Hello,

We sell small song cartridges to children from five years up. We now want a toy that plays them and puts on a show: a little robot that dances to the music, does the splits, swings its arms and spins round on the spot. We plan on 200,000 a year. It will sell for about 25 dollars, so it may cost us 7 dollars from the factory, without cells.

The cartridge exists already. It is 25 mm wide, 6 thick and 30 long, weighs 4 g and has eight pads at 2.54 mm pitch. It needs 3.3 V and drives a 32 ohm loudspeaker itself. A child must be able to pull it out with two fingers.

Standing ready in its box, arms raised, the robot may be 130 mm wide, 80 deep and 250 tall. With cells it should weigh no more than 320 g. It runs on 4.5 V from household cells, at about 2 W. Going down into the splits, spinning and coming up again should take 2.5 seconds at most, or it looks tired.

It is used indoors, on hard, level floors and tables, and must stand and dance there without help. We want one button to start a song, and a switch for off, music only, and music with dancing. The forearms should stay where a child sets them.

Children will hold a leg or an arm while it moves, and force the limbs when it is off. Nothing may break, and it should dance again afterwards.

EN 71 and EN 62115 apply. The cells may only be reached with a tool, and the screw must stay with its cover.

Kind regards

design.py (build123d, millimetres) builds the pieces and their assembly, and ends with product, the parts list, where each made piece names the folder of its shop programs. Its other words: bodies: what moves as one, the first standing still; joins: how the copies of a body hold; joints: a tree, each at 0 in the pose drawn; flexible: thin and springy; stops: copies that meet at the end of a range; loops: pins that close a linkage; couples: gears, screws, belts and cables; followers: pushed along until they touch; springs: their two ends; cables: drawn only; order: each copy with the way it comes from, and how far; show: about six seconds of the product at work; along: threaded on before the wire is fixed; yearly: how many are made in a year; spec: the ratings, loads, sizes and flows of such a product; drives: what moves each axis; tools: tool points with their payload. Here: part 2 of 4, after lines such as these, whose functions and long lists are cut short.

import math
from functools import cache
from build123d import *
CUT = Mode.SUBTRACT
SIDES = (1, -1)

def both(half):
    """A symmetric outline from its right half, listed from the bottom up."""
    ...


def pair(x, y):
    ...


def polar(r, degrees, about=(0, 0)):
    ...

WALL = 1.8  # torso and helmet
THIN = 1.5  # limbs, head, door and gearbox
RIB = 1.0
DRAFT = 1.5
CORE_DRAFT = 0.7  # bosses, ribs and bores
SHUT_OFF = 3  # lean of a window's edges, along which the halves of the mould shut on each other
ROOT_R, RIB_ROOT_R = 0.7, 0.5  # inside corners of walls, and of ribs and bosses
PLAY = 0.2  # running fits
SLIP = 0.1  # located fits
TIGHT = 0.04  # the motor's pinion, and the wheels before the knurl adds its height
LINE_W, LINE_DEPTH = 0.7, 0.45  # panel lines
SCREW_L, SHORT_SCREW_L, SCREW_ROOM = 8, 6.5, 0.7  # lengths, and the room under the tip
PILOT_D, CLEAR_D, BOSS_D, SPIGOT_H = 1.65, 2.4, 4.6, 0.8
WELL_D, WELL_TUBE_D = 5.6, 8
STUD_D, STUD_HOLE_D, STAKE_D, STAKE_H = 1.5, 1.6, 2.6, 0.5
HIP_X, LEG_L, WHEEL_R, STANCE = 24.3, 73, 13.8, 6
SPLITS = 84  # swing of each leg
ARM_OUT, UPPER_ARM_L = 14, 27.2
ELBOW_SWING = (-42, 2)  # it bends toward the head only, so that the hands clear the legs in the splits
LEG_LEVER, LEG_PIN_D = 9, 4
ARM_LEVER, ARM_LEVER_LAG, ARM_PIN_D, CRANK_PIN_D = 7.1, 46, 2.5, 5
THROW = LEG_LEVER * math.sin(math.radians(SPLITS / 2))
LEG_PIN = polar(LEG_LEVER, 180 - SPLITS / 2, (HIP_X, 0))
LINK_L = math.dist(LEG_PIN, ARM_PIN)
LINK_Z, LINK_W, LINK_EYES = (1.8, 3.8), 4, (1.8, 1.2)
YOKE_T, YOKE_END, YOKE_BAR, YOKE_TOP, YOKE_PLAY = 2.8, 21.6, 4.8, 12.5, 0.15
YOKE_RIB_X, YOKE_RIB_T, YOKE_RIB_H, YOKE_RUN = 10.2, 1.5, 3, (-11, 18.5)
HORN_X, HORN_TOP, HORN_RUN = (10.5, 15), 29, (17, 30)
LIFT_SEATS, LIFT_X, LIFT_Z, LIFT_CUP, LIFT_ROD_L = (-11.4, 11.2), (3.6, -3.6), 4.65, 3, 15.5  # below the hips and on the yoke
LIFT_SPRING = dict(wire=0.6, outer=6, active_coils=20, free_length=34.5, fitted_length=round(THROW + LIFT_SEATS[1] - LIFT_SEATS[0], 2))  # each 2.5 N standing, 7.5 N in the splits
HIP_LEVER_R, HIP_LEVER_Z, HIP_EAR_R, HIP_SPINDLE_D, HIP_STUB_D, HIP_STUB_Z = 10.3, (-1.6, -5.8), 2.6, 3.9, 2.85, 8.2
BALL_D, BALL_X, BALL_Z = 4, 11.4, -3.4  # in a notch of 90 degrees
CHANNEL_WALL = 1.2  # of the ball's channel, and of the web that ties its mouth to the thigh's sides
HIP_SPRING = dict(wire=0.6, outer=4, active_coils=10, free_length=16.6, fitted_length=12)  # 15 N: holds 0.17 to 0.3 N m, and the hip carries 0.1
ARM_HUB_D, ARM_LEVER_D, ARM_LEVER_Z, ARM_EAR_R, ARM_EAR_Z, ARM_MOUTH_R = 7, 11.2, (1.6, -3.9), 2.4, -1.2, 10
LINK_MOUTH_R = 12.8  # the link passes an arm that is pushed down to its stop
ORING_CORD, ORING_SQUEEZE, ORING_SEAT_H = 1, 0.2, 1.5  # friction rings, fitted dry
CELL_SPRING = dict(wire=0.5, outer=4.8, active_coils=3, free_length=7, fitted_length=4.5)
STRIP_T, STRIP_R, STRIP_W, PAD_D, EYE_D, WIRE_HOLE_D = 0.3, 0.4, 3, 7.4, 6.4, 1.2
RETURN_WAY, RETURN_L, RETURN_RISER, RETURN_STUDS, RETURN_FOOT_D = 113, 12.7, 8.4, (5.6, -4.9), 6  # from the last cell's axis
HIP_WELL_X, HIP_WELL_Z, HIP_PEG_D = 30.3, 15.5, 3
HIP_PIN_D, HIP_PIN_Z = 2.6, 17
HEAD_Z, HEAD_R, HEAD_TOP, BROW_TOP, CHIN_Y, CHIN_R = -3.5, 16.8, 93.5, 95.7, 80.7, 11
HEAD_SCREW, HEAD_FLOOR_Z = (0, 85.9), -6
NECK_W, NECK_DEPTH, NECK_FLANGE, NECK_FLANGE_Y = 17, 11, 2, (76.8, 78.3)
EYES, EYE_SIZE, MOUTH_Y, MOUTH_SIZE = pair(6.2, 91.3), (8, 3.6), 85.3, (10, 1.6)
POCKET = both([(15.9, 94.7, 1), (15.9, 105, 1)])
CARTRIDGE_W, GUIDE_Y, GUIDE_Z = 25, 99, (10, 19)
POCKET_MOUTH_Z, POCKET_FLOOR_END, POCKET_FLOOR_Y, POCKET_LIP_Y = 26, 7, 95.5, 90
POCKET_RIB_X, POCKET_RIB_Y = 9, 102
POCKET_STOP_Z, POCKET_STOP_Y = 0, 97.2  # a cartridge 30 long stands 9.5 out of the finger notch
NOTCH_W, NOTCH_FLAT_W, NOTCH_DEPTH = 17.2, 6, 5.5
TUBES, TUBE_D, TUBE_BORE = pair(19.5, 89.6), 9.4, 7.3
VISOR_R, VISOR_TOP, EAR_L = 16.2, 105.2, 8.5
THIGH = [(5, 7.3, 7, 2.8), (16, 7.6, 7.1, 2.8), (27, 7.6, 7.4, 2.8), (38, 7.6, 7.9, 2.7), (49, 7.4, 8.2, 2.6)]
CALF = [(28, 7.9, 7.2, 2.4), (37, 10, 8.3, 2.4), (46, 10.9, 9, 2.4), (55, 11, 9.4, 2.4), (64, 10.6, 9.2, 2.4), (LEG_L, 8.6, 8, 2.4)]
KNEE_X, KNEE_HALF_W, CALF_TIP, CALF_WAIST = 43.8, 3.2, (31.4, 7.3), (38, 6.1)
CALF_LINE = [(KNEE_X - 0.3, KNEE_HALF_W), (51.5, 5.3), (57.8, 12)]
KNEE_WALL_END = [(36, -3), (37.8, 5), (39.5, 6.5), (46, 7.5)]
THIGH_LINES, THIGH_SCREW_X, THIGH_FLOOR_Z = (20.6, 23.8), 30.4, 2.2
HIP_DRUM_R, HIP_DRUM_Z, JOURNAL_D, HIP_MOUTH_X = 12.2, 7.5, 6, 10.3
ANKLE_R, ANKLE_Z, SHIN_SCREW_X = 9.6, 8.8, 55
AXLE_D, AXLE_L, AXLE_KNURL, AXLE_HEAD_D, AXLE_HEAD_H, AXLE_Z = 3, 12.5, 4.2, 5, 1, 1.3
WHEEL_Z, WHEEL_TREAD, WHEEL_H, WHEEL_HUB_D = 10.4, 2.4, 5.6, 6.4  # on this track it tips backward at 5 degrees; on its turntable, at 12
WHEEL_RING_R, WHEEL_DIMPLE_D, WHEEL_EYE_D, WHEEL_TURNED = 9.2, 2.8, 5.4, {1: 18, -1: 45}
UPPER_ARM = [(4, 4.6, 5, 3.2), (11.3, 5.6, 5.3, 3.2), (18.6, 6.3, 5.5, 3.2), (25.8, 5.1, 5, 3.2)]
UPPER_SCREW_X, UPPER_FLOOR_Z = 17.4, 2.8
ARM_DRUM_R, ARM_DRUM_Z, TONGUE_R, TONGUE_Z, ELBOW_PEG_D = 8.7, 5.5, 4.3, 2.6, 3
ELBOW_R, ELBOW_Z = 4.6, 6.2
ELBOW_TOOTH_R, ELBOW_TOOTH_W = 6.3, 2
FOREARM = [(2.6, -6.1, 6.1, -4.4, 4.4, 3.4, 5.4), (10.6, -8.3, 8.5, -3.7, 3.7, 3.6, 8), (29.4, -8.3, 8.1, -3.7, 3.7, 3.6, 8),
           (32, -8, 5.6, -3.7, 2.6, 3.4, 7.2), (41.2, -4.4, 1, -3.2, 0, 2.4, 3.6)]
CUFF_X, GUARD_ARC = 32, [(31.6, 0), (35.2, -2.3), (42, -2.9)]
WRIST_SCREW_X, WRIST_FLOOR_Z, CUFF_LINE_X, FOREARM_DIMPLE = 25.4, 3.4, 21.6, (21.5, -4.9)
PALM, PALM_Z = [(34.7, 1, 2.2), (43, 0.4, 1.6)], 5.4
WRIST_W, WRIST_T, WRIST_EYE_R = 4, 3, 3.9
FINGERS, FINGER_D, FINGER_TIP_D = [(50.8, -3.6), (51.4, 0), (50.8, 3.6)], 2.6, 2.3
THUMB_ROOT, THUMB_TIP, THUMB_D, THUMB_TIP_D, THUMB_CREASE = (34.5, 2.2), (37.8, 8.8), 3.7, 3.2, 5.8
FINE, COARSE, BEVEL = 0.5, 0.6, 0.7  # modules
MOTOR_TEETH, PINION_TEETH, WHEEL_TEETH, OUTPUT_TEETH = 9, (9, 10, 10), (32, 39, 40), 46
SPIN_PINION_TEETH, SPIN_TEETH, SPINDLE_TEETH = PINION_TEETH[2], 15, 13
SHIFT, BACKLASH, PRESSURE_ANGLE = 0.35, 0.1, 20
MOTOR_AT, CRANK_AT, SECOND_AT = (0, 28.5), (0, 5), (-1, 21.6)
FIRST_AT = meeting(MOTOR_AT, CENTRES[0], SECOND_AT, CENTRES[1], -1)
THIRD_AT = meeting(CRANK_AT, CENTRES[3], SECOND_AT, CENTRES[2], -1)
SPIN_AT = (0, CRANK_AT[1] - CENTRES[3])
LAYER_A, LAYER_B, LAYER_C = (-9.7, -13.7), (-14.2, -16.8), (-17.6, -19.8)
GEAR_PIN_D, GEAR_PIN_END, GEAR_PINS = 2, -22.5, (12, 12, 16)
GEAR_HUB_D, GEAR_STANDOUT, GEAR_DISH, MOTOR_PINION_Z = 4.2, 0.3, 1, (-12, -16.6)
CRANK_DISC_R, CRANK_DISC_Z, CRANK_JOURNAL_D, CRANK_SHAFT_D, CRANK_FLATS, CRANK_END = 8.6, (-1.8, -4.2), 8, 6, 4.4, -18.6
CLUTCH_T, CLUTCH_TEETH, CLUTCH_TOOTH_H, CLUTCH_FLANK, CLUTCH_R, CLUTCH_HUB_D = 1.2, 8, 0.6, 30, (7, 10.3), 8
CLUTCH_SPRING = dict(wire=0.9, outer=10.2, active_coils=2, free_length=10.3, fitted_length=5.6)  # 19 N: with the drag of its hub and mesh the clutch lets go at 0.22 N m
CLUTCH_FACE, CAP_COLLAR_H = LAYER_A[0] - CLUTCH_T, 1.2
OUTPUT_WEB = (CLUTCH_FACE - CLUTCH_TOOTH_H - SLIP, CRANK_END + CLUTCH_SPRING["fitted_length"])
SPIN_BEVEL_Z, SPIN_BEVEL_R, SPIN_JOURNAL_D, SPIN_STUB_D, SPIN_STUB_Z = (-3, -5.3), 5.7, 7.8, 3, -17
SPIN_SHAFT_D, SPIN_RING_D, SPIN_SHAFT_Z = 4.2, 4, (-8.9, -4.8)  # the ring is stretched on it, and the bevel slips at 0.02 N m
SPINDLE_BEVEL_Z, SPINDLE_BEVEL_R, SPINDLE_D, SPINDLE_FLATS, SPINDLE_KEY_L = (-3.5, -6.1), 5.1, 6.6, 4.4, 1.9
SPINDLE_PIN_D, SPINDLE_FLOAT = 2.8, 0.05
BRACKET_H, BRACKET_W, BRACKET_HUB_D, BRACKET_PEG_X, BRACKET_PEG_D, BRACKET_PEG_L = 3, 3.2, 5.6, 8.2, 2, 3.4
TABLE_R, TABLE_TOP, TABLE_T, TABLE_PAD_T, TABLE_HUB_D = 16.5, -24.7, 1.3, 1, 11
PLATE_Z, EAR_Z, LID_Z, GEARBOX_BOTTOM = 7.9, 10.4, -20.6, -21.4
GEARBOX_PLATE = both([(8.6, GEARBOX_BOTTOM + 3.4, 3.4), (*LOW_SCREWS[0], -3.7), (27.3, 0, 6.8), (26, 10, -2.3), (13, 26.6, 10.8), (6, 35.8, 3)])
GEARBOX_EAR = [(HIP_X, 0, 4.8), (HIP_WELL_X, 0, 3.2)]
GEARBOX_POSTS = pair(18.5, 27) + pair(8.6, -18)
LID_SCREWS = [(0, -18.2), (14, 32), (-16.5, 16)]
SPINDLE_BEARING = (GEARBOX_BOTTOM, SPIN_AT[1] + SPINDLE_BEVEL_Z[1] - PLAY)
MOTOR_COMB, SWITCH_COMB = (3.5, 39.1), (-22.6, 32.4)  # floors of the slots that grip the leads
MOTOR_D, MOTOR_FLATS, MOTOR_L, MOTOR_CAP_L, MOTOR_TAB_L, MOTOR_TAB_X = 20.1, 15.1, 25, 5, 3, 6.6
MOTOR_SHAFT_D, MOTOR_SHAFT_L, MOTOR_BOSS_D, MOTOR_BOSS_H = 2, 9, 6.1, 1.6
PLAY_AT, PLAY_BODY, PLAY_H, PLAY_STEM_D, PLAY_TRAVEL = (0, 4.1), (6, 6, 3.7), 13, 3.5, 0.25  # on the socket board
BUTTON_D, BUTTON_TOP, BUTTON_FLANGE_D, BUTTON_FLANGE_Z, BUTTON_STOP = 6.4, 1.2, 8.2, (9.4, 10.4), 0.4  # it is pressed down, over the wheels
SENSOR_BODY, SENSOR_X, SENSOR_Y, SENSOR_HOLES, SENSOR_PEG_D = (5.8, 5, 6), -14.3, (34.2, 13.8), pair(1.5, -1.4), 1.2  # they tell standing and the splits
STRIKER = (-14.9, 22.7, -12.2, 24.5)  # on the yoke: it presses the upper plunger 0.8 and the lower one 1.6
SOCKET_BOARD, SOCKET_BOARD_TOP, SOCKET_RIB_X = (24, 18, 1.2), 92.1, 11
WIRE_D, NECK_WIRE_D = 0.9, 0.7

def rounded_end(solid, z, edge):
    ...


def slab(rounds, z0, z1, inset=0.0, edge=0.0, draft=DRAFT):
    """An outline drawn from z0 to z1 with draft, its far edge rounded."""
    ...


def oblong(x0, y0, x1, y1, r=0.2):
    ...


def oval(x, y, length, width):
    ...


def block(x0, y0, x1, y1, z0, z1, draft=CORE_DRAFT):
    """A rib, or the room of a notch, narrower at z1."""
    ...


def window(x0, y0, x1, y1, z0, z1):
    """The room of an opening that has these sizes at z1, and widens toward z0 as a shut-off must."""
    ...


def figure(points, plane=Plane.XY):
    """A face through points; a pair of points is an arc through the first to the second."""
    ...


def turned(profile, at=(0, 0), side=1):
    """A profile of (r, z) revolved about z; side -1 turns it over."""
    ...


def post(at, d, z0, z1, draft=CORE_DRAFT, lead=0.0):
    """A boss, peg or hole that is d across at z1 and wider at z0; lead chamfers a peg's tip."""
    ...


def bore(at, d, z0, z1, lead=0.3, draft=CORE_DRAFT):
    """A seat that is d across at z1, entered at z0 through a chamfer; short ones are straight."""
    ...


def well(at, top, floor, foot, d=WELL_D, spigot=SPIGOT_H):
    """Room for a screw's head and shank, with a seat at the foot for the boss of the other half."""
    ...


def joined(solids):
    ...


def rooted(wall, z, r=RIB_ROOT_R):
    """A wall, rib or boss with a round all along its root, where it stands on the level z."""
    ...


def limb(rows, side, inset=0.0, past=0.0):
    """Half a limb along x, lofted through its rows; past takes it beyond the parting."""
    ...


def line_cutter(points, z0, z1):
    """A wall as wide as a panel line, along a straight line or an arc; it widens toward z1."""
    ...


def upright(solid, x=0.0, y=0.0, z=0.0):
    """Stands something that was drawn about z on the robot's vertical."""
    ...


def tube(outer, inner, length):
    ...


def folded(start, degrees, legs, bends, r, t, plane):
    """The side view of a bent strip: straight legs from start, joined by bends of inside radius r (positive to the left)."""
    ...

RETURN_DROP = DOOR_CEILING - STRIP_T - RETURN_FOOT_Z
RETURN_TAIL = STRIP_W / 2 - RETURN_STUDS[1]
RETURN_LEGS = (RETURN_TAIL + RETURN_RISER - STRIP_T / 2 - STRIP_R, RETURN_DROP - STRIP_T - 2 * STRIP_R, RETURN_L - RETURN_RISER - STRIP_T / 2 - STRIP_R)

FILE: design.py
def make_return_strip():  # from the spring on the last cell to a foot that presses on the spring of the return terminal
    with BuildPart() as strip:
        extrude(folded((-RETURN_TAIL, STRIP_T / 2), 0, RETURN_LEGS, (-90, 90), STRIP_R, STRIP_T, Plane.YZ), STRIP_W / 2, both=True)
        for y, z, d in ((0, 0, PAD_D), (RETURN_L, -RETURN_DROP, RETURN_FOOT_D)):
            with BuildSketch(Plane.XY.offset(z)):
                with Locations((0, y)):
                    Circle(d / 2)
            extrude(amount=STRIP_T)
        with Locations(*[(0, y) for y in RETURN_STUDS]):
            Hole(STUD_HOLE_D / 2)
    return strip.part


def coil(spring):
    return tube(spring["outer"], spring["outer"] - 2 * spring["wire"], spring["fitted_length"])


def make_cell_spring():
    return coil(CELL_SPRING)


# Head

def helmet_room(wall):
    """The pocket and the hollow of the visor, leaving that wall."""
    r, top = VISOR_R - wall, VISOR_TOP - wall
    visor = turned([(0, HEAD_TOP + 2.2), (r, HEAD_TOP + 2.2), (r, top - 4.5), ((r - 1.4, top - 1.7), (r - 4.5, top - 0.5)), (0, top)])
    return joined([slab(POCKET, POCKET_MOUTH_Z, HEAD_Z + wall, wall, draft=CORE_DRAFT), upright(visor, z=HEAD_Z + WALL)])


def helmet_relief():
    """The floor is left out ahead of the pocket's mouth, where the contacts come up."""
    half = POCKET[0][0] - 1.7
    return window(-half, HEAD_TOP - 5, half, BROW_TOP + SLIP, -25, POCKET_FLOOR_END)


def finger_notch():
    top, deep = POCKET_MOUTH_Z, POCKET_MOUTH_Z - NOTCH_DEPTH
    shape = figure([(NOTCH_W / 2, top), ((NOTCH_W / 2 - 2.2, deep + 1.7), (NOTCH_FLAT_W / 2, deep)), (-NOTCH_FLAT_W / 2, deep), ((2.2 - NOTCH_W / 2, deep + 1.7), (-NOTCH_W / 2, top))],
                   Plane.XZ.offset(-POCKET_RIB_Y - 1.5))
    return Solid.extrude(shape, (0, 4, 0))


def pocket_lip(drop):
    """The flared lower lip of the pocket; drop 0 is its underside and WALL the lead-in."""
    half, mouth, floor = POCKET[0][0] + 0.9 - drop, POCKET_MOUTH_Z, POCKET_FLOOR_Y + 0.5
    rise = [(POCKET_LIP_Y + drop, mouth), *([] if drop else [(POCKET_LIP_Y + 0.05, mouth - 1.2)]), (floor, mouth - (0 if drop else 1.2) - (floor - POCKET_LIP_Y - drop)), (floor, mouth)]
    return Solid.extrude(figure(rise, Plane.YZ.offset(-half)), (2 * half, 0, 0))


def cartridge_guide(side):
    """A rib on the pocket's side wall, with a ramp, that centres the cartridge on the contacts."""
    inner, wall, thick = CARTRIDGE_W / 2 + SLIP, POCKET[0][0] + 1.5, 1.6
    rows = (HEAD_Z - 10, inner), (GUIDE_Z[0], inner + PLAY), (GUIDE_Z[1], POCKET[0][0] - 0.4)
    section = lambda z, x, half: Wire.make_polygon([(side * a, GUIDE_Y + b, z) for a, b in ((x, -half), (wall, -half), (wall, half), (x, half))])
    return Solid.make_loft([section(z, x, thick / 2 - (z - rows[0][0]) * math.tan(math.radians(0.55))) for z, x in rows], ruled=True)


def button_hole(reach=1):
    return upright(post((0, 0), BUTTON_D + 2 * PLAY, VISOR_TOP + reach, VISOR_TOP - WALL - 1.2, 0), PLAY_AT[0], z=HEAD_Z - PLAY_AT[1])


def make_helmet():
    mouth, floor = POCKET_MOUTH_Z, HEAD_Z + WALL
    visor = turned([(0, BROW_TOP + 0.3), (VISOR_R, BROW_TOP + 0.9), (VISOR_R, VISOR_TOP - 5.5), ((VISOR_R - 1.8, VISOR_TOP - 2), (VISOR_R - 5.5, VISOR_TOP - 0.5)), (0, VISOR_TOP)])
    with BuildPart() as helmet:
        add(slab(POCKET, mouth, HEAD_Z, draft=CORE_DRAFT))
        add(upright(visor, z=floor))
        add(pocket_lip(0))
        for x, y in TUBES:
            add(post((x, y), TUBE_D - 0.6, mouth, HEAD_Z))
            add(block(math.copysign(POCKET[0][0] - 0.9, x), y, math.copysign(POCKET[0][0] + 0.95, x), POCKET_FLOOR_Y, mouth, HEAD_Z))
        ribs = [block(x - 0.75, POCKET_RIB_Y, x + 0.75, VISOR_TOP + 1, floor - 12, mouth - 2, 0.5) for x in (POCKET_RIB_X, -POCKET_RIB_X)]
        ribs += [block(x - 0.7, POCKET_STOP_Y, x + 0.7, VISOR_TOP, floor - 13, POCKET_STOP_Z, 0.5) for x in (POCKET_RIB_X, -POCKET_RIB_X)]  # stops
        add(helmet_room(WALL).cut(*ribs, *map(cartridge_guide, SIDES)), mode=CUT)
        add([pocket_lip(WALL).cut(*(post(at, TUBE_D - 0.2, mouth + 1, mouth - 6) for at in TUBES)), finger_notch(), helmet_relief(), button_hole()], mode=CUT)
        add([well(at, mouth, floor, HEAD_Z, TUBE_BORE - 0.6, 0) for at in TUBES], mode=CUT)
    return helmet.part


def head_body(side, inset=0.0):
    """Half the head with its neck; z = 0 is the seam."""
    r, chin, top = HEAD_R - inset, CHIN_Y + inset, (HEAD_TOP if side > 0 else BROW_TOP) + bool(inset)
    jaw, flat = TUBES[0][1] - 2, CHIN_R - inset / 2
    bowl = turned([(0, chin), (flat, chin + 0.15), ((flat + 0.7 * (r - flat), chin + 0.33 * (jaw - chin)), (r, jaw)), (r, top + 1), (0, top + 1)])
    lean = SHUT_OFF if inset else CORE_DRAFT  # the room is open above and below
    half = upright(bowl) & block(-30, 70, 30, top, 0, side * 30, lean)
    if side > 0:  # scallops for the helmet's tubes
        half = half.cut(*(slab([(x, y, TUBE_D / 2 - 0.23 + inset), (x, y + 9, TUBE_D / 2 - 0.23 + inset)], -1, 18, draft=-lean) for x, y in TUBES))
    return joined([half, slab(oblong(-NECK_W / 2, NECK_FLANGE_Y[0] + 0.3 - bool(inset), NECK_W / 2, CHIN_Y + 2.8), 0, side * (NECK_DEPTH / 2 - inset), draft=CORE_DRAFT) if not inset else
                   block(inset - NECK_W / 2, NECK_FLANGE_Y[0] - 1, NECK_W / 2 - inset, CHIN_Y + 2.8, 0, side * (NECK_DEPTH / 2 - inset), lean)])


def make_head_half(side):
    (wide, deep, thick), foot = SOCKET_BOARD, HEAD_FLOOR_Z - 2.2
    with BuildPart() as head:
        add(head_body(side))
        add(block(-NECK_W / 2 - NECK_FLANGE, NECK_FLANGE_Y[0], NECK_W / 2 + NECK_FLANGE, NECK_FLANGE_Y[1], 0, side * (NECK_DEPTH / 2 + NECK_FLANGE)))
        groove = block(-wide / 2 - SLIP, SOCKET_BOARD_TOP - thick - 0.05, wide / 2 + SLIP, SOCKET_BOARD_TOP + 0.05, 0, side * (deep / 2 + 0.05), 0)
        grips = [block(way * (SOCKET_RIB_X - 0.6), SOCKET_BOARD_TOP - thick - 1.2, way * (SOCKET_RIB_X + 3), HEAD_TOP - 0.1, side * HEAD_R, side * (deep / 2 - 2)).cut(groove) for way in SIDES]
        add(head_body(side, THIN).cut(*grips, post(HEAD_SCREW, WELL_TUBE_D - 1 if side > 0 else BOSS_D, side * HEAD_R, foot)), mode=CUT)
        if side > 0:
            add(post(HEAD_SCREW, WELL_TUBE_D - 1, 0, foot))
            add(well(HEAD_SCREW, HEAD_R + 1, HEAD_FLOOR_Z, foot, WELL_D - 0.8), mode=CUT)
        else:  # the face
            add(post(HEAD_SCREW, BOSS_D - SLIP, foot - 1, foot + SPIGOT_H, lead=0.3))
            add(bore(HEAD_SCREW, PILOT_D, foot + SPIGOT_H, HEAD_FLOOR_Z - SCREW_L - SCREW_ROOM), mode=CUT)
            for x, y in TUBES:
                add(rounded_end(post((x, y), TUBE_D - 1.2, 0, -THIN * 2), -THIN * 2, 1))
                add(post((x, y), BOSS_D, -1, -EAR_L, 2, 0.5))
                add(bore((x, y), PILOT_D, 0, THIN - EAR_L), mode=CUT)
            marks = [slab(oval(x, y, *size), -HEAD_R - 1, -6, draft=1) for (x, y), size in (*((at, EYE_SIZE) for at in EYES), ((0, MOUTH_Y), MOUTH_SIZE))]
            add([mark.cut(head_body(side, 0.5)) for mark in marks], mode=CUT)
    return head.part


def make_head_back():
    return make_head_half(1)


def make_head_front():
    return make_head_half(-1)


# Legs

def drum(x, r, high, side, inset, edge):
    return rounded_end(post((x, 0), 2 * (r - inset - (high - inset) * math.tan(math.radians(DRAFT))), 0, side * (high - inset), DRAFT), side * (high - inset), max(edge - inset, 0.3))


def knee_scoop(side, inset):
    """Where the calf's armour is cut back from the thigh."""
    def edge(z, grow):
        (x0, y0), (x1, y1), x2, y2 = (CALF_TIP[0] + grow, CALF_TIP[1] + grow), (CALF_WAIST[0], CALF_WAIST[1] + grow), KNEE_X + grow, KNEE_HALF_W + grow
        return figure([(20, -14), (x0 - 3, -14), (x0, -y0), ((x1, -y1), (x2, -y2)), (x2, y2), ((x1, y1), (x0, y0)), (x0 - 3, 14), (20, 14)], Plane.XY.offset(z)).outer_wire()
    return Solid.make_loft([edge(-2 * side, inset - 0.2), edge(12 * side, inset + 0.3)], ruled=True)


@cache
def leg_body(side, inset=0.0):
    past = 0.5 * bool(inset)
    scoop = knee_scoop(side, inset)
    if inset:  # the thigh's wall ends bluntly inside the calf
        end = figure([*((x + inset, side * (z - inset)) for x, z in KNEE_WALL_END), (LEG_L, -3 * side)], Plane.XZ.offset(-15))
        scoop = scoop.cut(Solid.extrude(end, (0, -30, 0)))
    calf = limb(CALF, side, inset, past).cut(scoop)
    return joined([limb(THIGH, side, inset, past), calf, drum(0, HIP_DRUM_R, HIP_DRUM_Z, side, inset, 1), drum(LEG_L, ANKLE_R, ANKLE_Z, side, inset, 3)])


def hip_mouth(side):
    """The open side of the hip drum, where yoke and link come in at any angle that the leg is forced to."""
    return block(-HIP_DRUM_R - 2, -HIP_DRUM_R - 2, HIP_MOUTH_X, HIP_DRUM_R + 2, -side, LINK_Z[1] + PLAY if side > 0 else HIP_LEVER_Z[0] - THIN - PLAY, 3)


LEG_SCREWS = {1: (THIGH_SCREW_X, 0), -1: (SHIN_SCREW_X, 0)}  # by the half that takes the head
BALL_SEAT_X = BALL_X + math.sqrt((BALL_D / 2) ** 2 - (HIP_SPRING["outer"] / 2 - HIP_SPRING["wire"]) ** 2)  # the ball sits in the end of its spring


def make_leg_half(side):
    ankle, top = (LEG_L, 0), side * 12
    with BuildPart() as leg:
        add(leg_body(side))
        rings = [line_cutter([(x, -10), (x, 10)], -side, top).cut(limb(THIGH, side, LINE_DEPTH, 1.5)) for x in THIGH_LINES]
        sweeps = [line_cutter([(x, way * y) for x, y in CALF_LINE], -side, top).cut(limb(CALF, side, LINE_DEPTH, 1.5)) for way in SIDES]
        add(rings + sweeps, mode=CUT)
        bosses = [post(LEG_SCREWS[side], WELL_TUBE_D, top, -side), post(LEG_SCREWS[-side], BOSS_D, top, -side)]
        bosses.append(post(ankle, AXLE_D + 2.8, top, side * (AXLE_Z + PLAY)))
        # the saver's ball and spring lie in a channel of the front half, under a rib of the back half
        start, end, half = HIP_MOUTH_X + 0.2, BALL_SEAT_X + HIP_SPRING["fitted_length"], BALL_D / 2 + SLIP
        if side < 0:
            crest = BALL_Z + half + 0.3
            bosses.append(block(start, -half - CHANNEL_WALL, end + THIN, half + CHANNEL_WALL, top, crest, 0.5))
            bosses.append(block(start, -HIP_DRUM_R, start + CHANNEL_WALL, HIP_DRUM_R, top, crest, 0.5))  # web that takes the ball's side thrust
        add(leg_body(side, THIN).cut(*bosses), mode=CUT)
        add(hip_mouth(side), mode=CUT)
        if side < 0:
            add(block(start - 1, -half, end, half, BALL_Z - half, 0, -0.5), mode=CUT)
        else:
            add(block(start, -0.65, end - 2, 0.65, THIGH[0][2] - 0.8, BALL_Z + half, 0.5))
        # journal with its thrust face
        add([post((0, 0), JOURNAL_D + 3, side * (HIP_DRUM_Z - 1), side * (PLATE_Z - PLAY), 0), post((0, 0), JOURNAL_D, side * (HIP_DRUM_Z - 1), side * (EAR_Z - 0.3), 0, 0.3)])
        add(bore((0, 0), HIP_STUB_D + 0.15, side * (HIP_DRUM_Z - THIN), side * (HIP_STUB_Z + 0.5)), mode=CUT)
        if side > 0:
            add(post((0, 0), HIP_PIN_D, EAR_Z - 1, HIP_PIN_Z, lead=0.4))
        add(Rot(0 if side > 0 else 180, 0, 0) * well(LEG_SCREWS[side], 12, THIGH_FLOOR_Z, 0), mode=CUT)
        add(post(LEG_SCREWS[-side], BOSS_D - SLIP, side, -side * SPIGOT_H, lead=0.3))
        add(bore(LEG_SCREWS[-side], PILOT_D, -side * SPIGOT_H, side * (SCREW_L + SCREW_ROOM - THIGH_FLOOR_Z)), mode=CUT)
        add(bore(ankle, AXLE_D + 0.25, side * (AXLE_Z + PLAY), side * (ANKLE_Z + 0.1), draft=0.6), mode=CUT)
    return leg.part


def make_leg_back():
    return make_leg_half(1)


def make_leg_front():
    return make_leg_half(-1)

def make_hip_lever(hand):
    """It turns in the journals of its leg, carries the pin for yoke and link, and takes the leg along by a notch."""
    face, front = HIP_LEVER_Z
    pin, cheek, apex = polar(LEG_LEVER, -90 - STANCE - SPLITS / 2), HIP_DRUM_Z - THIN - PLAY, BALL_X - BALL_D / math.sqrt(2)
    notch = lambda z: Wire.make_polygon([(apex + (BALL_Z - z) / -70 + x, y, z) for x, y in ((0, 0), (3, -3), (3, 3))])
    with BuildPart() as lever:
        add(post((0, 0), 2 * HIP_LEVER_R - 0.1, face, front))
        add(post((0, 0), 2 * (apex - THIN), front, face - THIN, 2), mode=CUT)
        add(post(pin, 2 * HIP_EAR_R, face, face - THIN, 0))
        add(Solid.make_loft([notch(face + 1), notch(front - 1)], ruled=True), mode=CUT)
        for side in SIDES:
            add([post((0, 0), HIP_SPINDLE_D - 0.1, face, side * cheek, 0.5), post((0, 0), HIP_STUB_D, side * cheek, side * HIP_STUB_Z, 0, 0.3)])
        add(post(pin, LEG_PIN_D - 0.05, face, LINK_Z[1] + SLIP, 0.5, 0.3))
        add(post(pin, 1.4, LINK_Z[1] + SLIP, face - 0.5), mode=CUT)
        if hand < 0:
            mirror(about=Plane.XZ, mode=Mode.REPLACE)
    return lever.part


def make_right_hip_lever():
    return make_hip_lever(1)


def make_left_hip_lever():
    return make_hip_lever(-1)


def make_hip_spring():
    return coil(HIP_SPRING)


def make_wheel():
    face = [(WHEEL_R - 0.9, WHEEL_TREAD + 0.5), (WHEEL_R / 2, WHEEL_H - 0.8), (0, WHEEL_H)]
    hub = ANKLE_Z + PLAY - WHEEL_Z
    crown = lambda sunk: turned([(0, -2), (face[0][0], -2), (face[0][0], face[0][1] - sunk), tuple((r, z - sunk) for r, z in face[1:])])
    with BuildPart() as wheel:
        add(turned([(0, 0), (WHEEL_R, 0), (WHEEL_R - 0.05, WHEEL_TREAD - 0.7), ((WHEEL_R - 0.3, WHEEL_TREAD + 0.05), face[0]), tuple(face[1:])]))
        add(crown(THIN + 0.2) & post((0, 0), 2 * (WHEEL_R - THIN - 0.1), -1, WHEEL_H, DRAFT), mode=CUT)
        add(post((0, 0), WHEEL_HUB_D, WHEEL_H - THIN, hub, 1))
        add(bore((0, 0), AXLE_D - TIGHT, hub, AXLE_Z + AXLE_L - WHEEL_Z, draft=0), mode=CUT)
        # ring line, four dimples and the eye
        add((Pos(0, 0, 1) * tube(2 * WHEEL_RING_R + LINE_W, 2 * WHEEL_RING_R - LINE_W, WHEEL_H)).cut(crown(LINE_DEPTH)), mode=CUT)
        add([post(polar(WHEEL_RING_R, a), WHEEL_DIMPLE_D - 0.3, WHEEL_H, WHEEL_H - 2.1, 8) & post((0, 0), 2 * WHEEL_R, 0, 9, 0).cut(crown(LINE_DEPTH + 0.25)) for a in range(0, 360, 90)], mode=CUT)
        add(turned([(0, WHEEL_H + 1), (WHEEL_EYE_D / 2, WHEEL_H + 1), (WHEEL_EYE_D / 2, WHEEL_H - 0.05), (1.5, WHEEL_H - 1), (0, WHEEL_H - 1)]), mode=CUT)
    return wheel.part


def make_axle():  # its head lies inside the ankle, its knurled end in the wheel
    with BuildPart() as axle:
        Cylinder(AXLE_D / 2, AXLE_L, align=(Align.CENTER, Align.CENTER, Align.MIN))
        chamfer(axle.edges().group_by(Axis.Z)[-1], 0.3)
        Cylinder(AXLE_HEAD_D / 2, AXLE_HEAD_H, align=(Align.CENTER, Align.CENTER, Align.MAX))
    return axle.part


# Arms

@cache
def upper_arm_body(side, inset=0.0):
    rows = UPPER_ARM if not inset else [*UPPER_ARM[:-1], (UPPER_ARM_L - TONGUE_R - 0.3 - inset / 2, 5.9, 5.3, UPPER_ARM[-1][3])]
    return joined([limb(rows, side, inset, 0.5 * bool(inset)), drum(0, ARM_DRUM_R, ARM_DRUM_Z, side, inset, 0.8)])


def shoulder_mouth(side):
    """The open side of the shoulder drum, where lever and link swing."""
    return post((0, 0), 2 * (LINK_MOUTH_R if side > 0 else ARM_MOUTH_R), -side, LINK_Z[1] + PLAY if side > 0 else ARM_EAR_Z - PLAY, SHUT_OFF)


def ring_seat(shaft_d, z0, z1):
    """The room in which an O-ring is squeezed onto its shaft."""
    return bore((0, 0), shaft_d + 2 * (ORING_CORD - ORING_SQUEEZE), z0, z1, 0.15)


def make_upper_arm_half(side):
    screw, elbow, top, end = (UPPER_SCREW_X, 0), (UPPER_ARM_L, 0), side * 8, UPPER_ARM[-1][0]
    with BuildPart() as arm:
        add(upper_arm_body(side))
        add([post(elbow, 2 * (ELBOW_R + 0.25), top, side * TONGUE_Z, 1), block(end - 0.2, -9, end + 3, 9, top, -side, DRAFT)], mode=CUT)
        add([post(elbow, 2 * TONGUE_R, 0, side * TONGUE_Z, 1), block(UPPER_ARM_L, -ELBOW_TOOTH_W / 2, UPPER_ARM_L + ELBOW_TOOTH_R, ELBOW_TOOTH_W / 2, 0, side * TONGUE_Z, 1)])  # tongue and stop
        add(upper_arm_body(side, THIN).cut(post(screw, WELL_TUBE_D - 0.6 if side > 0 else BOSS_D, top, -side), post(elbow, 2 * (ELBOW_R + THIN), top, -side)), mode=CUT)
        add(shoulder_mouth(side), mode=CUT)
        if side < 0:  # hub for the lever
            add(post((0, 0), ARM_HUB_D - 0.08, 1 - ARM_DRUM_Z, ARM_LEVER_Z[0], 0.5, 0.2))
        add([bore((0, 0), BOSS_D + 0.25, side * ARM_DRUM_Z, -side * ARM_LEVER_Z[0], 0.2), post(elbow, ELBOW_PEG_D + PLAY, top, -side, 0)], mode=CUT)
        add(post(elbow, ELBOW_PEG_D + 2 * (ORING_CORD - ORING_SQUEEZE), -side, side * ORING_SEAT_H / 2, 0), mode=CUT)  # seat of the friction ring
        if side > 0:
            add(well(screw, 8, UPPER_FLOOR_Z, 0, WELL_D - 0.4, 2 * SPIGOT_H), mode=CUT)
        else:
            add(post(screw, BOSS_D - SLIP, -1, 2 * SPIGOT_H, lead=0.3))
            add(bore(screw, PILOT_D, 2 * SPIGOT_H, UPPER_FLOOR_Z - SHORT_SCREW_L - SCREW_ROOM), mode=CUT)
    return arm.part


def make_upper_arm_back():
    return make_upper_arm_half(1)


def make_upper_arm_front():
    return make_upper_arm_half(-1)


def make_shoulder_lever():  # it takes the arm along by an O-ring on the arm's hub
    (face, front), pin = ARM_LEVER_Z, (ARM_LEVER, 0)
    with BuildPart() as lever:
        add([post((0, 0), ARM_LEVER_D, face, front), post(pin, 2 * ARM_EAR_R, face, ARM_EAR_Z, 0)])
        add(post(pin, ARM_PIN_D, face, LINK_Z[1] + SLIP, 0, 0.25))
        add([post((0, 0), ARM_HUB_D + SLIP, front, face), ring_seat(ARM_HUB_D, front, front + ORING_SEAT_H)], mode=CUT)
    return lever.part


def hand_room(side, inset):
    """What the cuff and the guard leave free for the hand."""
    def edge(z, grow):
        (x0, y0), (x1, y1), (x2, y2) = GUARD_ARC
        return figure([(CUFF_X - grow, 12), (CUFF_X - grow - 0.2, 3), (x0 - grow, y0 - grow / 3), ((x1 - grow / 3, y1 - grow), (x2, y2 - grow)), (x2, 12)], Plane.XY.offset(z)).outer_wire()
    return Solid.make_loft([edge(-2 * side, inset - 0.2), edge(10 * side, inset + 0.2)], ruled=True)


@cache
def forearm_body(side, inset=0.0):
    """The faceted gauntlet of the left arm; its room ends partway along the guard."""
    rows = [*FOREARM[:-1], [a + (b - a) * 0.45 for a, b in zip(*FOREARM[-2:])]] if inset > 1 else FOREARM
    sections, past = [], 0.5 * bool(inset)
    for x, inner, outer, flat0, flat1, low, high in rows:
        lean, k, low, high = low * math.tan(math.radians(DRAFT)), min(0.4 * inset, (flat1 - flat0) / 3), low - 0.4 * inset, high - inset
        corners = [(inner + inset, -past), (outer - inset, -past), (outer - inset - lean, low), (flat1 - k, high), (flat0 + k, high), (inner + inset + lean, low)]
        end = (x == rows[0][0]) - (x == rows[-1][0])
        sections.append(Wire.make_polygon([(x + end * (inset + z / 30), y, side * z) for y, z in corners]))
    return Solid.make_loft(sections, ruled=True).cut(hand_room(side, inset))


def forearm_notches(side):
    """Room for the tongue of the upper arm and the sweep of its stop, and for the wrist."""
    flank = lambda swing, way, x: polar(way * ELBOW_TOOTH_W / 2, 90 - swing, polar(x, -swing))
    (bent, straight), reach = ELBOW_SWING, ELBOW_TOOTH_R + 0.4
    fan = figure([flank(straight, -1, 0), flank(straight, -1, reach), (polar(reach + SLIP, -(bent + straight) / 2), flank(bent, 1, reach)), flank(bent, 1, 0)])
    return [post((0, 0), 2 * (TONGUE_R + 0.3), -side, side * (TONGUE_Z + PLAY), 1), Solid.extrude(fan, (0, 0, side * (TONGUE_Z + PLAY))),
            block(WRIST_SCREW_X, PALM[0][1] - WRIST_W / 2 - SLIP, CUFF_X + 1, PALM[0][1] + WRIST_W / 2 + SLIP, -side, side * (WRIST_T / 2 + SLIP / 2))]


def make_forearm_half(side, hand):
    screw, top, seat, cheek = (WRIST_SCREW_X, 0), side * 10, WRIST_T / 2 + SLIP / 2, TONGUE_Z + PLAY
    with BuildPart() as arm:
        add(forearm_body(side))
        add(line_cutter([(CUFF_LINE_X, FOREARM_DIMPLE[1]), (CUFF_LINE_X + 0.2, 3), (CUFF_LINE_X + 1.2, 10)], -side, top).cut(forearm_body(side, LINE_DEPTH)), mode=CUT)
        add(Pos(*FOREARM_DIMPLE, side * 7.7) * Solid.make_sphere(1.3), mode=CUT)
        add(rounded_end(post((0, 0), 2 * ELBOW_R - 0.1, side * cheek, side * ELBOW_Z, 1), side * ELBOW_Z, 0.7))
        stop = block(0, -10, ELBOW_TOOTH_R + 0.2, -0.7, top, -side)
        add(forearm_body(side, THIN).cut(post(screw, WELL_TUBE_D - 0.4 * (1 - side) * 2, top, side * seat), stop), mode=CUT)
        add(forearm_notches(side), mode=CUT)
        if side > 0:
            add(well(screw, 10, WRIST_FLOOR_Z, seat, WELL_D - 0.2, SPIGOT_H - 0.2), mode=CUT)
            add(bore((0, 0), ELBOW_PEG_D, cheek, ELBOW_Z - THIN), mode=CUT)
        else:
            add(post(screw, BOSS_D - SLIP, -seat - 1, seat + SPIGOT_H - 0.2, lead=0.3))
            add(bore(screw, PILOT_D, seat + SPIGOT_H - 0.2, THIN - FOREARM[1][6]), mode=CUT)
            add(post((0, 0), ELBOW_PEG_D - SLIP, -cheek - 1, ELBOW_Z - THIN - PLAY, 0.6, 0.4))  # elbow pin
        if hand > 0:
            mirror(about=Plane.XZ, mode=Mode.REPLACE)
    return arm.part


def make_right_forearm_back():
    return make_forearm_half(1, 1)


def make_right_forearm_front():
    return make_forearm_half(-1, 1)


def make_left_forearm_back():
    return make_forearm_half(1, -1)


def make_left_forearm_front():
    return make_forearm_half(-1, -1)


def digit(root, tip, d, tip_d, crease=None):
    """A tapered finger with a round tip, and a line at its joint."""
    run, r = Vector(tip) - Vector(root), tip_d / 2
    joint = [(d / 2 + (r - d / 2) * (crease + off) / run.length - sunk, crease + off) for off, sunk in ((-0.3, 0), (0, 0.25), (0.3, 0))] if crease else []
    finger = turned([(0, 0), (d / 2, 0), *joint, (r, run.length), (polar(r, 45, (0, run.length)), (0, run.length + r))])
    return Plane(origin=root, z_dir=run).location * finger


def make_hand():
    y = PALM[0][1]
    with BuildPart() as hand:
        for side in SIDES:
            add(slab(PALM, 0, side * PALM_Z, edge=1.2, draft=1))
            # wrist with its eye
            add([block(WRIST_SCREW_X, y - WRIST_W / 2, PALM[0][0], y + WRIST_W / 2, 0, side * WRIST_T / 2, 1), post((WRIST_SCREW_X, 0), 2 * WRIST_EYE_R, 0, side * WRIST_T / 2, 1)])
        add(post((WRIST_SCREW_X, 0), BOSS_D + SLIP, -3, 3, 0), mode=CUT)
        add([digit((*PALM[1][:2], z), (x, PALM[1][1], z), FINGER_D, FINGER_TIP_D) for x, z in FINGERS])
        add(digit((*THUMB_ROOT, 0), (*THUMB_TIP, 0), THUMB_D, THUMB_TIP_D, THUMB_CREASE))
    return hand.part


# Gears and linkage

def flank(teeth, module, shift):
    """Radius and half angle of a tooth at its root, at the foot and middle of its involute, and at its tip."""
    pitch, alpha = module * teeth / 2, math.radians(PRESSURE_ANGLE)
    base, root, tip = pitch * math.cos(alpha), pitch + module * (shift - 1.25), pitch + module * (shift + (0.9 if shift > 0 else 1))
    involute = lambda r: math.tan(a := math.acos(base / r)) - a
    thick = module * (math.pi / 2 + 2 * shift * math.tan(alpha)) - BACKLASH / 2
    foot = max(base, root)
    half = lambda r: math.degrees(thick / (2 * pitch) + involute(pitch) - involute(max(r, foot)))
    return [(r, half(r)) for r in (root, foot, 0.6 * foot + 0.4 * tip, tip)]


def toothed(count, spots, z):
    """A wheel's outline from the four points of a flank; a tooth lies on +x."""
    (root, a0), (foot, a1), (mid, a2), (tip, a3) = spots
    points = []
    for at in (360 * k / count for k in range(count)):
        points += [polar(root, at - a0), polar(foot, at - a1), (polar(mid, at - a2), polar(tip, at - a3)), polar(tip, at + a3), (polar(mid, at + a2), polar(foot, at + a1)), polar(root, at + a0)]
    return figure(points, Plane.XY.offset(z))


def spur(teeth, module, z0, z1):
    """Pinions have long teeth and wheels short ones, so that the centres stay standard."""
    return Solid.extrude(toothed(teeth, flank(teeth, module, SHIFT if teeth < 17 else -SHIFT), z0), (0, 0, z1 - z0))


def bevel(teeth, mate, faces, r):
    """Straight bevel teeth whose cone has its apex at the origin, between two faces and within r."""
    cone, pitch = math.atan2(teeth, mate), BEVEL * teeth / 2
    spots = []
    for radius, half in flank(teeth / math.cos(cone), BEVEL, 0):
        out = radius - pitch / math.cos(cone)
        true_r = pitch + out * math.cos(cone)
        spots.append((true_r / (BEVEL * mate / 2 - out * math.sin(cone)), half * radius / true_r))
    wheel = Solid.make_loft([toothed(teeth, [(-z * slope, half) for slope, half in spots], z).outer_wire() for z in faces], ruled=True)
    return wheel & post((0, 0), 2 * r, faces[1] - 1, faces[0] + 1, 0)


def flatted(d, flats, z0, z1, draft=0.0):
    """A shaft or socket with two flats, of those sizes at z0."""
    return post((0, 0), d - 2 * abs(z1 - z0) * math.tan(math.radians(draft)), z0, z1, draft) & block(-d, -flats / 2, d, flats / 2, z0, z1, draft)


def make_motor_pinion():
    with BuildPart() as pinion:
        add(spur(MOTOR_TEETH, FINE, *MOTOR_PINION_Z))
        add(bore((0, 0), MOTOR_SHAFT_D - TIGHT, *MOTOR_PINION_Z, 0.2, 0), mode=CUT)
    return pinion.part


def make_compound_gear(stage, wheel_z, module, pinion_z):
    teeth = WHEEL_TEETH[stage]
    with BuildPart() as gear:
        add(spur(teeth, FINE, *wheel_z))
        add(spur(PINION_TEETH[stage], module, *pinion_z))
        # the wheel is dished round its hub, on the side away from the pinion
        face, way = sum(wheel_z) - pinion_z[0], math.copysign(1, pinion_z[0] - pinion_z[1])
        add(post((0, 0), FINE * teeth - 5.5, face, face - way * GEAR_DISH, 10).cut(post((0, 0), GEAR_HUB_D, face - 2 * way, face + way, 0)), mode=CUT)
        add(post((0, 0), GEAR_PIN_D + PLAY, 0, LID_Z, 0), mode=CUT)
    return gear.part


def make_first_gear():
    return make_compound_gear(0, LAYER_B, FINE, (LAYER_B[1], LAYER_C[1] - GEAR_STANDOUT))


def make_second_gear():
    return make_compound_gear(1, LAYER_C, FINE, (LAYER_C[0], LAYER_B[0] + GEAR_STANDOUT))


def make_third_gear():
    return make_compound_gear(2, LAYER_B, COARSE, (LAYER_B[0], LAYER_A[0] + SLIP))


def clutch_teeth(z, way, turn):
    """Face teeth with sloping flanks, which ride over each other when the motor drives against a held limb."""
    inner, outer = CLUTCH_R
    run, pitch = CLUTCH_TOOTH_H / math.tan(math.radians(CLUTCH_FLANK)), 360 / CLUTCH_TEETH
    def section(r):
        half = r * math.tan(math.radians(pitch / 4)) - 0.02
        return Wire.make_polygon([(r, y, z + way * h) for y, h in ((-half - run / 2, 0), (-half + run / 2, CLUTCH_TOOTH_H), (half - run / 2, CLUTCH_TOOTH_H), (half + run / 2, 0))])
    tooth = Solid.make_loft([section(inner), section(outer - 0.5)], ruled=True)
    return [Rot(0, 0, (k + turn) * pitch) * tooth for k in range(CLUTCH_TEETH)]


def make_output_gear():  # turns and slides on the hub of the clutch plate
    web, front = OUTPUT_WEB
    with BuildPart() as gear:
        add(spur(OUTPUT_TEETH, COARSE, LAYER_A[0], front))
        add(post((0, 0), 2 * CLUTCH_R[1] + 1.6, LAYER_A[0], web, 2), mode=CUT)
        add(clutch_teeth(web, 1, 0))
        add(bore((0, 0), CLUTCH_HUB_D + 0.15, web, front, 0.2), mode=CUT)
    return gear.part


def make_clutch_plate():  # keyed to the crank, against its shoulder
    step, end = LAYER_A[1], CRANK_END + CAP_COLLAR_H + SLIP
    with BuildPart() as plate:
        add(post((0, 0), 2 * CLUTCH_R[1], LAYER_A[0], CLUTCH_FACE, 0))
        add([post((0, 0), CLUTCH_HUB_D, CLUTCH_FACE, step, 0), post((0, 0), CLUTCH_HUB_D - SLIP, step, end, 0.6, 0.3)])
        add(clutch_teeth(CLUTCH_FACE, -1, 0.5))
        add(flatted(CRANK_SHAFT_D + SLIP, CRANK_FLATS + SLIP, LAYER_A[0], CRANK_END, 0.6), mode=CUT)
    return plate.part


def make_clutch_spring():
    return coil(CLUTCH_SPRING)


def make_clutch_cap():  # holds the spring, and is the crank's front journal
    end = LID_Z - THIN - PLAY
    with BuildPart() as cap:
        add(post((0, 0), CLUTCH_SPRING["outer"] + 1, CRANK_END, CRANK_END - THIN, 0))
        add([post((0, 0), CRANK_JOURNAL_D, CRANK_END - 1, end, 0, 0.3), post((0, 0), CLUTCH_HUB_D, CRANK_END, CRANK_END + CAP_COLLAR_H, 0, 0.2)])
        add(flatted(CRANK_SHAFT_D - SLIP / 2, CRANK_FLATS - SLIP / 2, CRANK_END, CRANK_END + CAP_COLLAR_H), mode=CUT)
        add([post((0, 0), WELL_D - 0.4, end, CRANK_END - THIN), post((0, 0), CLEAR_D, end, CRANK_END, 0)], mode=CUT)
    return cap.part


def make_crank():
    with BuildPart() as crank:
        add(post((0, 0), 2 * CRANK_DISC_R, *CRANK_DISC_Z[::-1], 1))
        add(post((0, THROW), CRANK_PIN_D, CRANK_DISC_Z[0], YOKE_T / 2 - SLIP, 0, 0.4))
        add(post((0, THROW), CRANK_PIN_D - 2 * THIN, YOKE_T / 2 - SLIP, CRANK_DISC_Z[0], 1), mode=CUT)
        add(post((0, 0), CRANK_JOURNAL_D, CRANK_DISC_Z[1], LAYER_A[0], lead=0.2))
        add(flatted(CRANK_SHAFT_D, CRANK_FLATS, LAYER_A[0], CRANK_END, 0.6))
        add(post((0, 0), CRANK_JOURNAL_D - 3.6, CRANK_DISC_Z[0], LAYER_A[0] + THIN, 1), mode=CUT)
        add(bore((0, 0), PILOT_D, CRANK_END, LAYER_A[0] - SLIP), mode=CUT)
    return crank.part


def make_spin_pinion():
    shoulder, end = SPIN_SHAFT_Z
    with BuildPart() as pinion:
        add(spur(SPIN_PINION_TEETH, COARSE, shoulder, LAYER_A[1] - GEAR_STANDOUT))
        add([post((0, 0), SPIN_SHAFT_D - 0.06, shoulder, end, 0.5, 0.2), post((0, 0), SPIN_STUB_D, LAYER_A[1], SPIN_STUB_Z, 0.6, 0.3)])
        add(post((0, 0), 1.6, end, LAYER_A[1] + 1), mode=CUT)
    return pinion.part


def make_spin_bevel():  # an O-ring takes it along, and slips when the turntable lands or is held
    shoulder, end = SPIN_SHAFT_Z
    with BuildPart() as gear:
        add(bevel(SPIN_TEETH, SPINDLE_TEETH, SPIN_BEVEL_Z, SPIN_BEVEL_R))
        add(post((0, 0), SPIN_JOURNAL_D, SPIN_BEVEL_Z[1], shoulder))
        add([post((0, 0), SPIN_SHAFT_D + SLIP, shoulder, end + PLAY), ring_seat(SPIN_SHAFT_D, shoulder, shoulder + ORING_SEAT_H)], mode=CUT)
    return gear.part


SPINDLE_FOOT = GEARBOX_BOTTOM - SPINDLE_FLOAT - SPIN_AT[1]  # below the apex of the bevels
TABLE_Z, TABLE_SCREW_Z = TABLE_TOP - SPIN_AT[1], SPINDLE_FOOT - SPINDLE_KEY_L - 1.2


def make_spindle_gear():
    with BuildPart() as gear:
        add(bevel(SPINDLE_TEETH, SPIN_TEETH, SPINDLE_BEVEL_Z, SPINDLE_BEVEL_R))
        add(post((0, 0), SPINDLE_D, SPINDLE_BEVEL_Z[1], SPINDLE_FOOT, 0))
        add(flatted(SPINDLE_D, SPINDLE_FLATS, SPINDLE_FOOT, SPINDLE_FOOT - SPINDLE_KEY_L))
        add(post((0, 0), SPINDLE_PIN_D - 0.05, SPINDLE_BEVEL_Z[0], LIFT_SEATS[0] - SLIP - SPIN_AT[1], 0.5, 0.3))
        add(bore((0, 0), PILOT_D, SPINDLE_FOOT - SPINDLE_KEY_L, TABLE_SCREW_Z + SCREW_L + 0.5), mode=CUT)
    return gear.part


def make_spindle_bracket():  # the spindle's upper bearing and the seat of the lift springs; it also keeps the spin bevel in
    top, below = BRACKET_H / 2, (Align.CENTER, Align.MAX)
    with BuildPart() as bracket:
        with BuildSketch():
            Circle(BRACKET_HUB_D / 2)
            Rectangle(2 * BRACKET_PEG_X + BRACKET_W, BRACKET_W)
            Rectangle(2 * LIFT_X[0] + LIFT_SPRING["outer"] - 0.4, PLATE_Z, align=below)
            Rectangle(BRACKET_H, PLATE_Z + THIN, align=below)  # tenon for the back plate
        extrude(amount=top, both=True)
        add([upright(post((x, 0), BRACKET_PEG_D, 1, BRACKET_W / 2 + BRACKET_PEG_L, 0, 0.3)) for x in (BRACKET_PEG_X, -BRACKET_PEG_X)])
        # rods that guide the springs, cored from below
        add([post((x, -LIFT_Z), LIFT_SPRING["outer"] - 2 * LIFT_SPRING["wire"] - 0.5, top, top + LIFT_ROD_L, 0.5, 0.5) for x in LIFT_X])
        add([post((x, -LIFT_Z), 1.8, -top, top + LIFT_ROD_L - 2, CORE_DRAFT) for x in LIFT_X], mode=CUT)
        add(bore((0, 0), SPINDLE_PIN_D + 0.15, -top, top), mode=CUT)
    return bracket.part


def make_lift_spring():  # the pair is charged as the robot sinks, and gives half of the lift
    return coil(LIFT_SPRING)


def make_turntable():
    floor, under = SPINDLE_FOOT - SPINDLE_KEY_L, TABLE_Z - TABLE_T
    with BuildPart() as table:
        add(post((0, 0), 2 * TABLE_R, under, TABLE_Z, 2, 0.3))
        add(post((0, 0), TABLE_HUB_D, TABLE_Z, SPINDLE_FOOT, 1, 0.3))
        add(flatted(SPINDLE_D + SLIP, SPINDLE_FLATS + SLIP, SPINDLE_FOOT + 1, floor), mode=CUT)
        add([post((0, 0), WELL_D, under, TABLE_SCREW_Z, 5), post((0, 0), CLEAR_D, under, floor, 0)], mode=CUT)
    return table.part


TABLE_PAD_D = (2 * TABLE_R - 2, 12)


def make_turntable_pad():
    return tube(*TABLE_PAD_D, TABLE_PAD_T)


def make_yoke():
    (inner, outer), back, cup = HORN_X, YOKE_T / 2, LIFT_SPRING["outer"] / 2 + YOKE_PLAY
    shape = both([(YOKE_END - YOKE_BAR, 0, YOKE_BAR), (outer + 1, YOKE_BAR + 1, -1), (outer - 1, HORN_TOP - 1, 1), (inner + 1, HORN_TOP - 1, 1), (inner - 1, YOKE_TOP + 1, -1)])
    near, far = HIP_X - LEG_LEVER, LEG_PIN[0]
    with BuildPart() as yoke:
        add(slab(shape, YOKE_T / 2, -YOKE_T / 2, draft=0))
        with BuildSketch(Plane.XY.offset(-YOKE_T / 2)):
            with Locations((0, CRANK_AT[1])):
                SlotCenterToCenter(2 * THROW + 2 * PLAY, CRANK_PIN_D + PLAY)
            with Locations(*pair((near + far) / 2, 0)):
                SlotCenterToCenter(far - near + 2 * PLAY, LEG_PIN_D + PLAY)
        extrude(amount=YOKE_T, mode=CUT)
        add([block(x - YOKE_RIB_T / 2, 0.2 - YOKE_BAR, x + YOKE_RIB_T / 2, YOKE_TOP - 1, YOKE_T / 2, YOKE_T / 2 + YOKE_RIB_H, 0) for x in (YOKE_RIB_X, -YOKE_RIB_X)])  # guides
        seat = block(LIFT_X[1] - cup - RIB, LIFT_SEATS[1] - LIFT_CUP, LIFT_X[0] + cup + RIB, YOKE_TOP, back, PLATE_Z - 0.3, 0.5)
        add(seat.cut(*(block(x - cup, 0, x + cup, LIFT_SEATS[1], back, PLATE_Z, -0.5) for x in LIFT_X)))
        add(block(*STRIKER, -back, SENSOR_BODY[2] / 2 - PLATE_Z - 0.8, 0.5))
    return yoke.part


def make_arm_link():
    with BuildPart() as link:
        with BuildSketch():
            Rectangle(LINK_L, LINK_W, align=(Align.MIN, Align.CENTER))
            for x, pin, wall in zip((0, LINK_L), (LEG_PIN_D, ARM_PIN_D), LINK_EYES):
                with Locations((x, 0)):
                    Circle((pin + PLAY) / 2 + wall)
                    Circle((pin + PLAY) / 2, mode=CUT)
        extrude(amount=LINK_Z[1] - LINK_Z[0])
    return link.part


# Gearbox

GEAR_PLACES = (FIRST_AT, SECOND_AT, THIRD_AT)


def motor_can(grow, z0, z1, draft=0.0, edge=0.0):
    flats = block(-20, MOTOR_AT[1] - MOTOR_FLATS / 2 - grow, 20, MOTOR_AT[1] + MOTOR_FLATS / 2 + grow, z1, z0, -draft)
    return rounded_end(post(MOTOR_AT, MOTOR_D + 2 * grow, z0, z1, draft), z1, edge) & rounded_end(flats, z1, edge)


def on_plate(walls, z, r=RIB_ROOT_R):
    """Walls on the face z of a side plate, with rounds at their roots as far as the plate reaches."""
    reach = slab(GEARBOX_PLATE, z, z + math.copysign(r + SLIP, walls[0].center().Z - z), (abs(z) - PLATE_Z) * math.tan(math.radians(DRAFT)))
    return [solid for wall in walls for solid in (wall, rooted(wall, z, r) & reach)]


def comb(at, leads, side):
    """Two fingers on a plate's edge, between which the leads are pushed."""
    (x, y), half, z = at, (WIRE_D + SLIP) / 2, (side * PLATE_Z, side * (PLATE_Z + THIN))
    top = y + leads * WIRE_D + 0.8
    return slab(oblong(x - half - THIN, y - 3.5, x + half + THIN, top, 0.5), *z, draft=0).cut(block(x - half, y, x + half, top + 1, *z, 0))


def gearbox_plate(side):
    """A side plate, with the hip bearings, pegs for the shell and half the spindle's bearing."""
    inner, low, high = side * PLATE_Z, *SPINDLE_BEARING
    with BuildPart() as plate:
        add([slab(GEARBOX_PLATE, inner, side * (PLATE_Z + THIN)), comb(MOTOR_COMB, 2, side)])
        for way in SIDES:
            add(slab([(way * x, y, r) for x, y, r in GEARBOX_EAR], side * (PLATE_Z + 1), side * EAR_Z, draft=2))
            add(post((way * HIP_WELL_X, 0), HIP_PEG_D, side * EAR_Z, side * (HIP_WELL_Z - WALL - 0.5), 0, 0.4))
            add(bore((way * HIP_X, 0), JOURNAL_D + PLAY, inner, side * (EAR_Z + 1)), mode=CUT)
        add(on_plate([block(-GEARBOX_POSTS[2][0], low, GEARBOX_POSTS[2][0], high, inner, 0)], inner))
        add(upright(post((0, 0), SPINDLE_D + PLAY, 0, high - low + 1, 0), y=low - 0.5), mode=CUT)
    return plate.part


def chamber(inset, z0, z1, draft=CORE_DRAFT):
    """The case round the gears: a round for each wheel, and webs out to the lid's screws."""
    webs = [[(*LID_SCREWS[0], 2.7), (*CRANK_AT, 12)], [(*LID_SCREWS[1], 3.2), (*SECOND_AT, 11.5)], [(*LID_SCREWS[2], 3.2), (*SECOND_AT, 11.5)]]
    wheels = [(CRANK_AT, COARSE * OUTPUT_TEETH + ROOT_R), *((at, FINE * teeth) for at, teeth in zip(GEAR_PLACES, WHEEL_TEETH)), (SPIN_AT, COARSE * SPIN_PINION_TEETH + 1)]
    lean = abs(z1 - z0) * math.tan(math.radians(draft))
    return joined([*(post(at, d + 4.6 - 2 * inset - 2 * lean, z0, z1, draft) for at, d in wheels), *(slab(web, z0, z1, inset, draft=draft) for web in webs)])
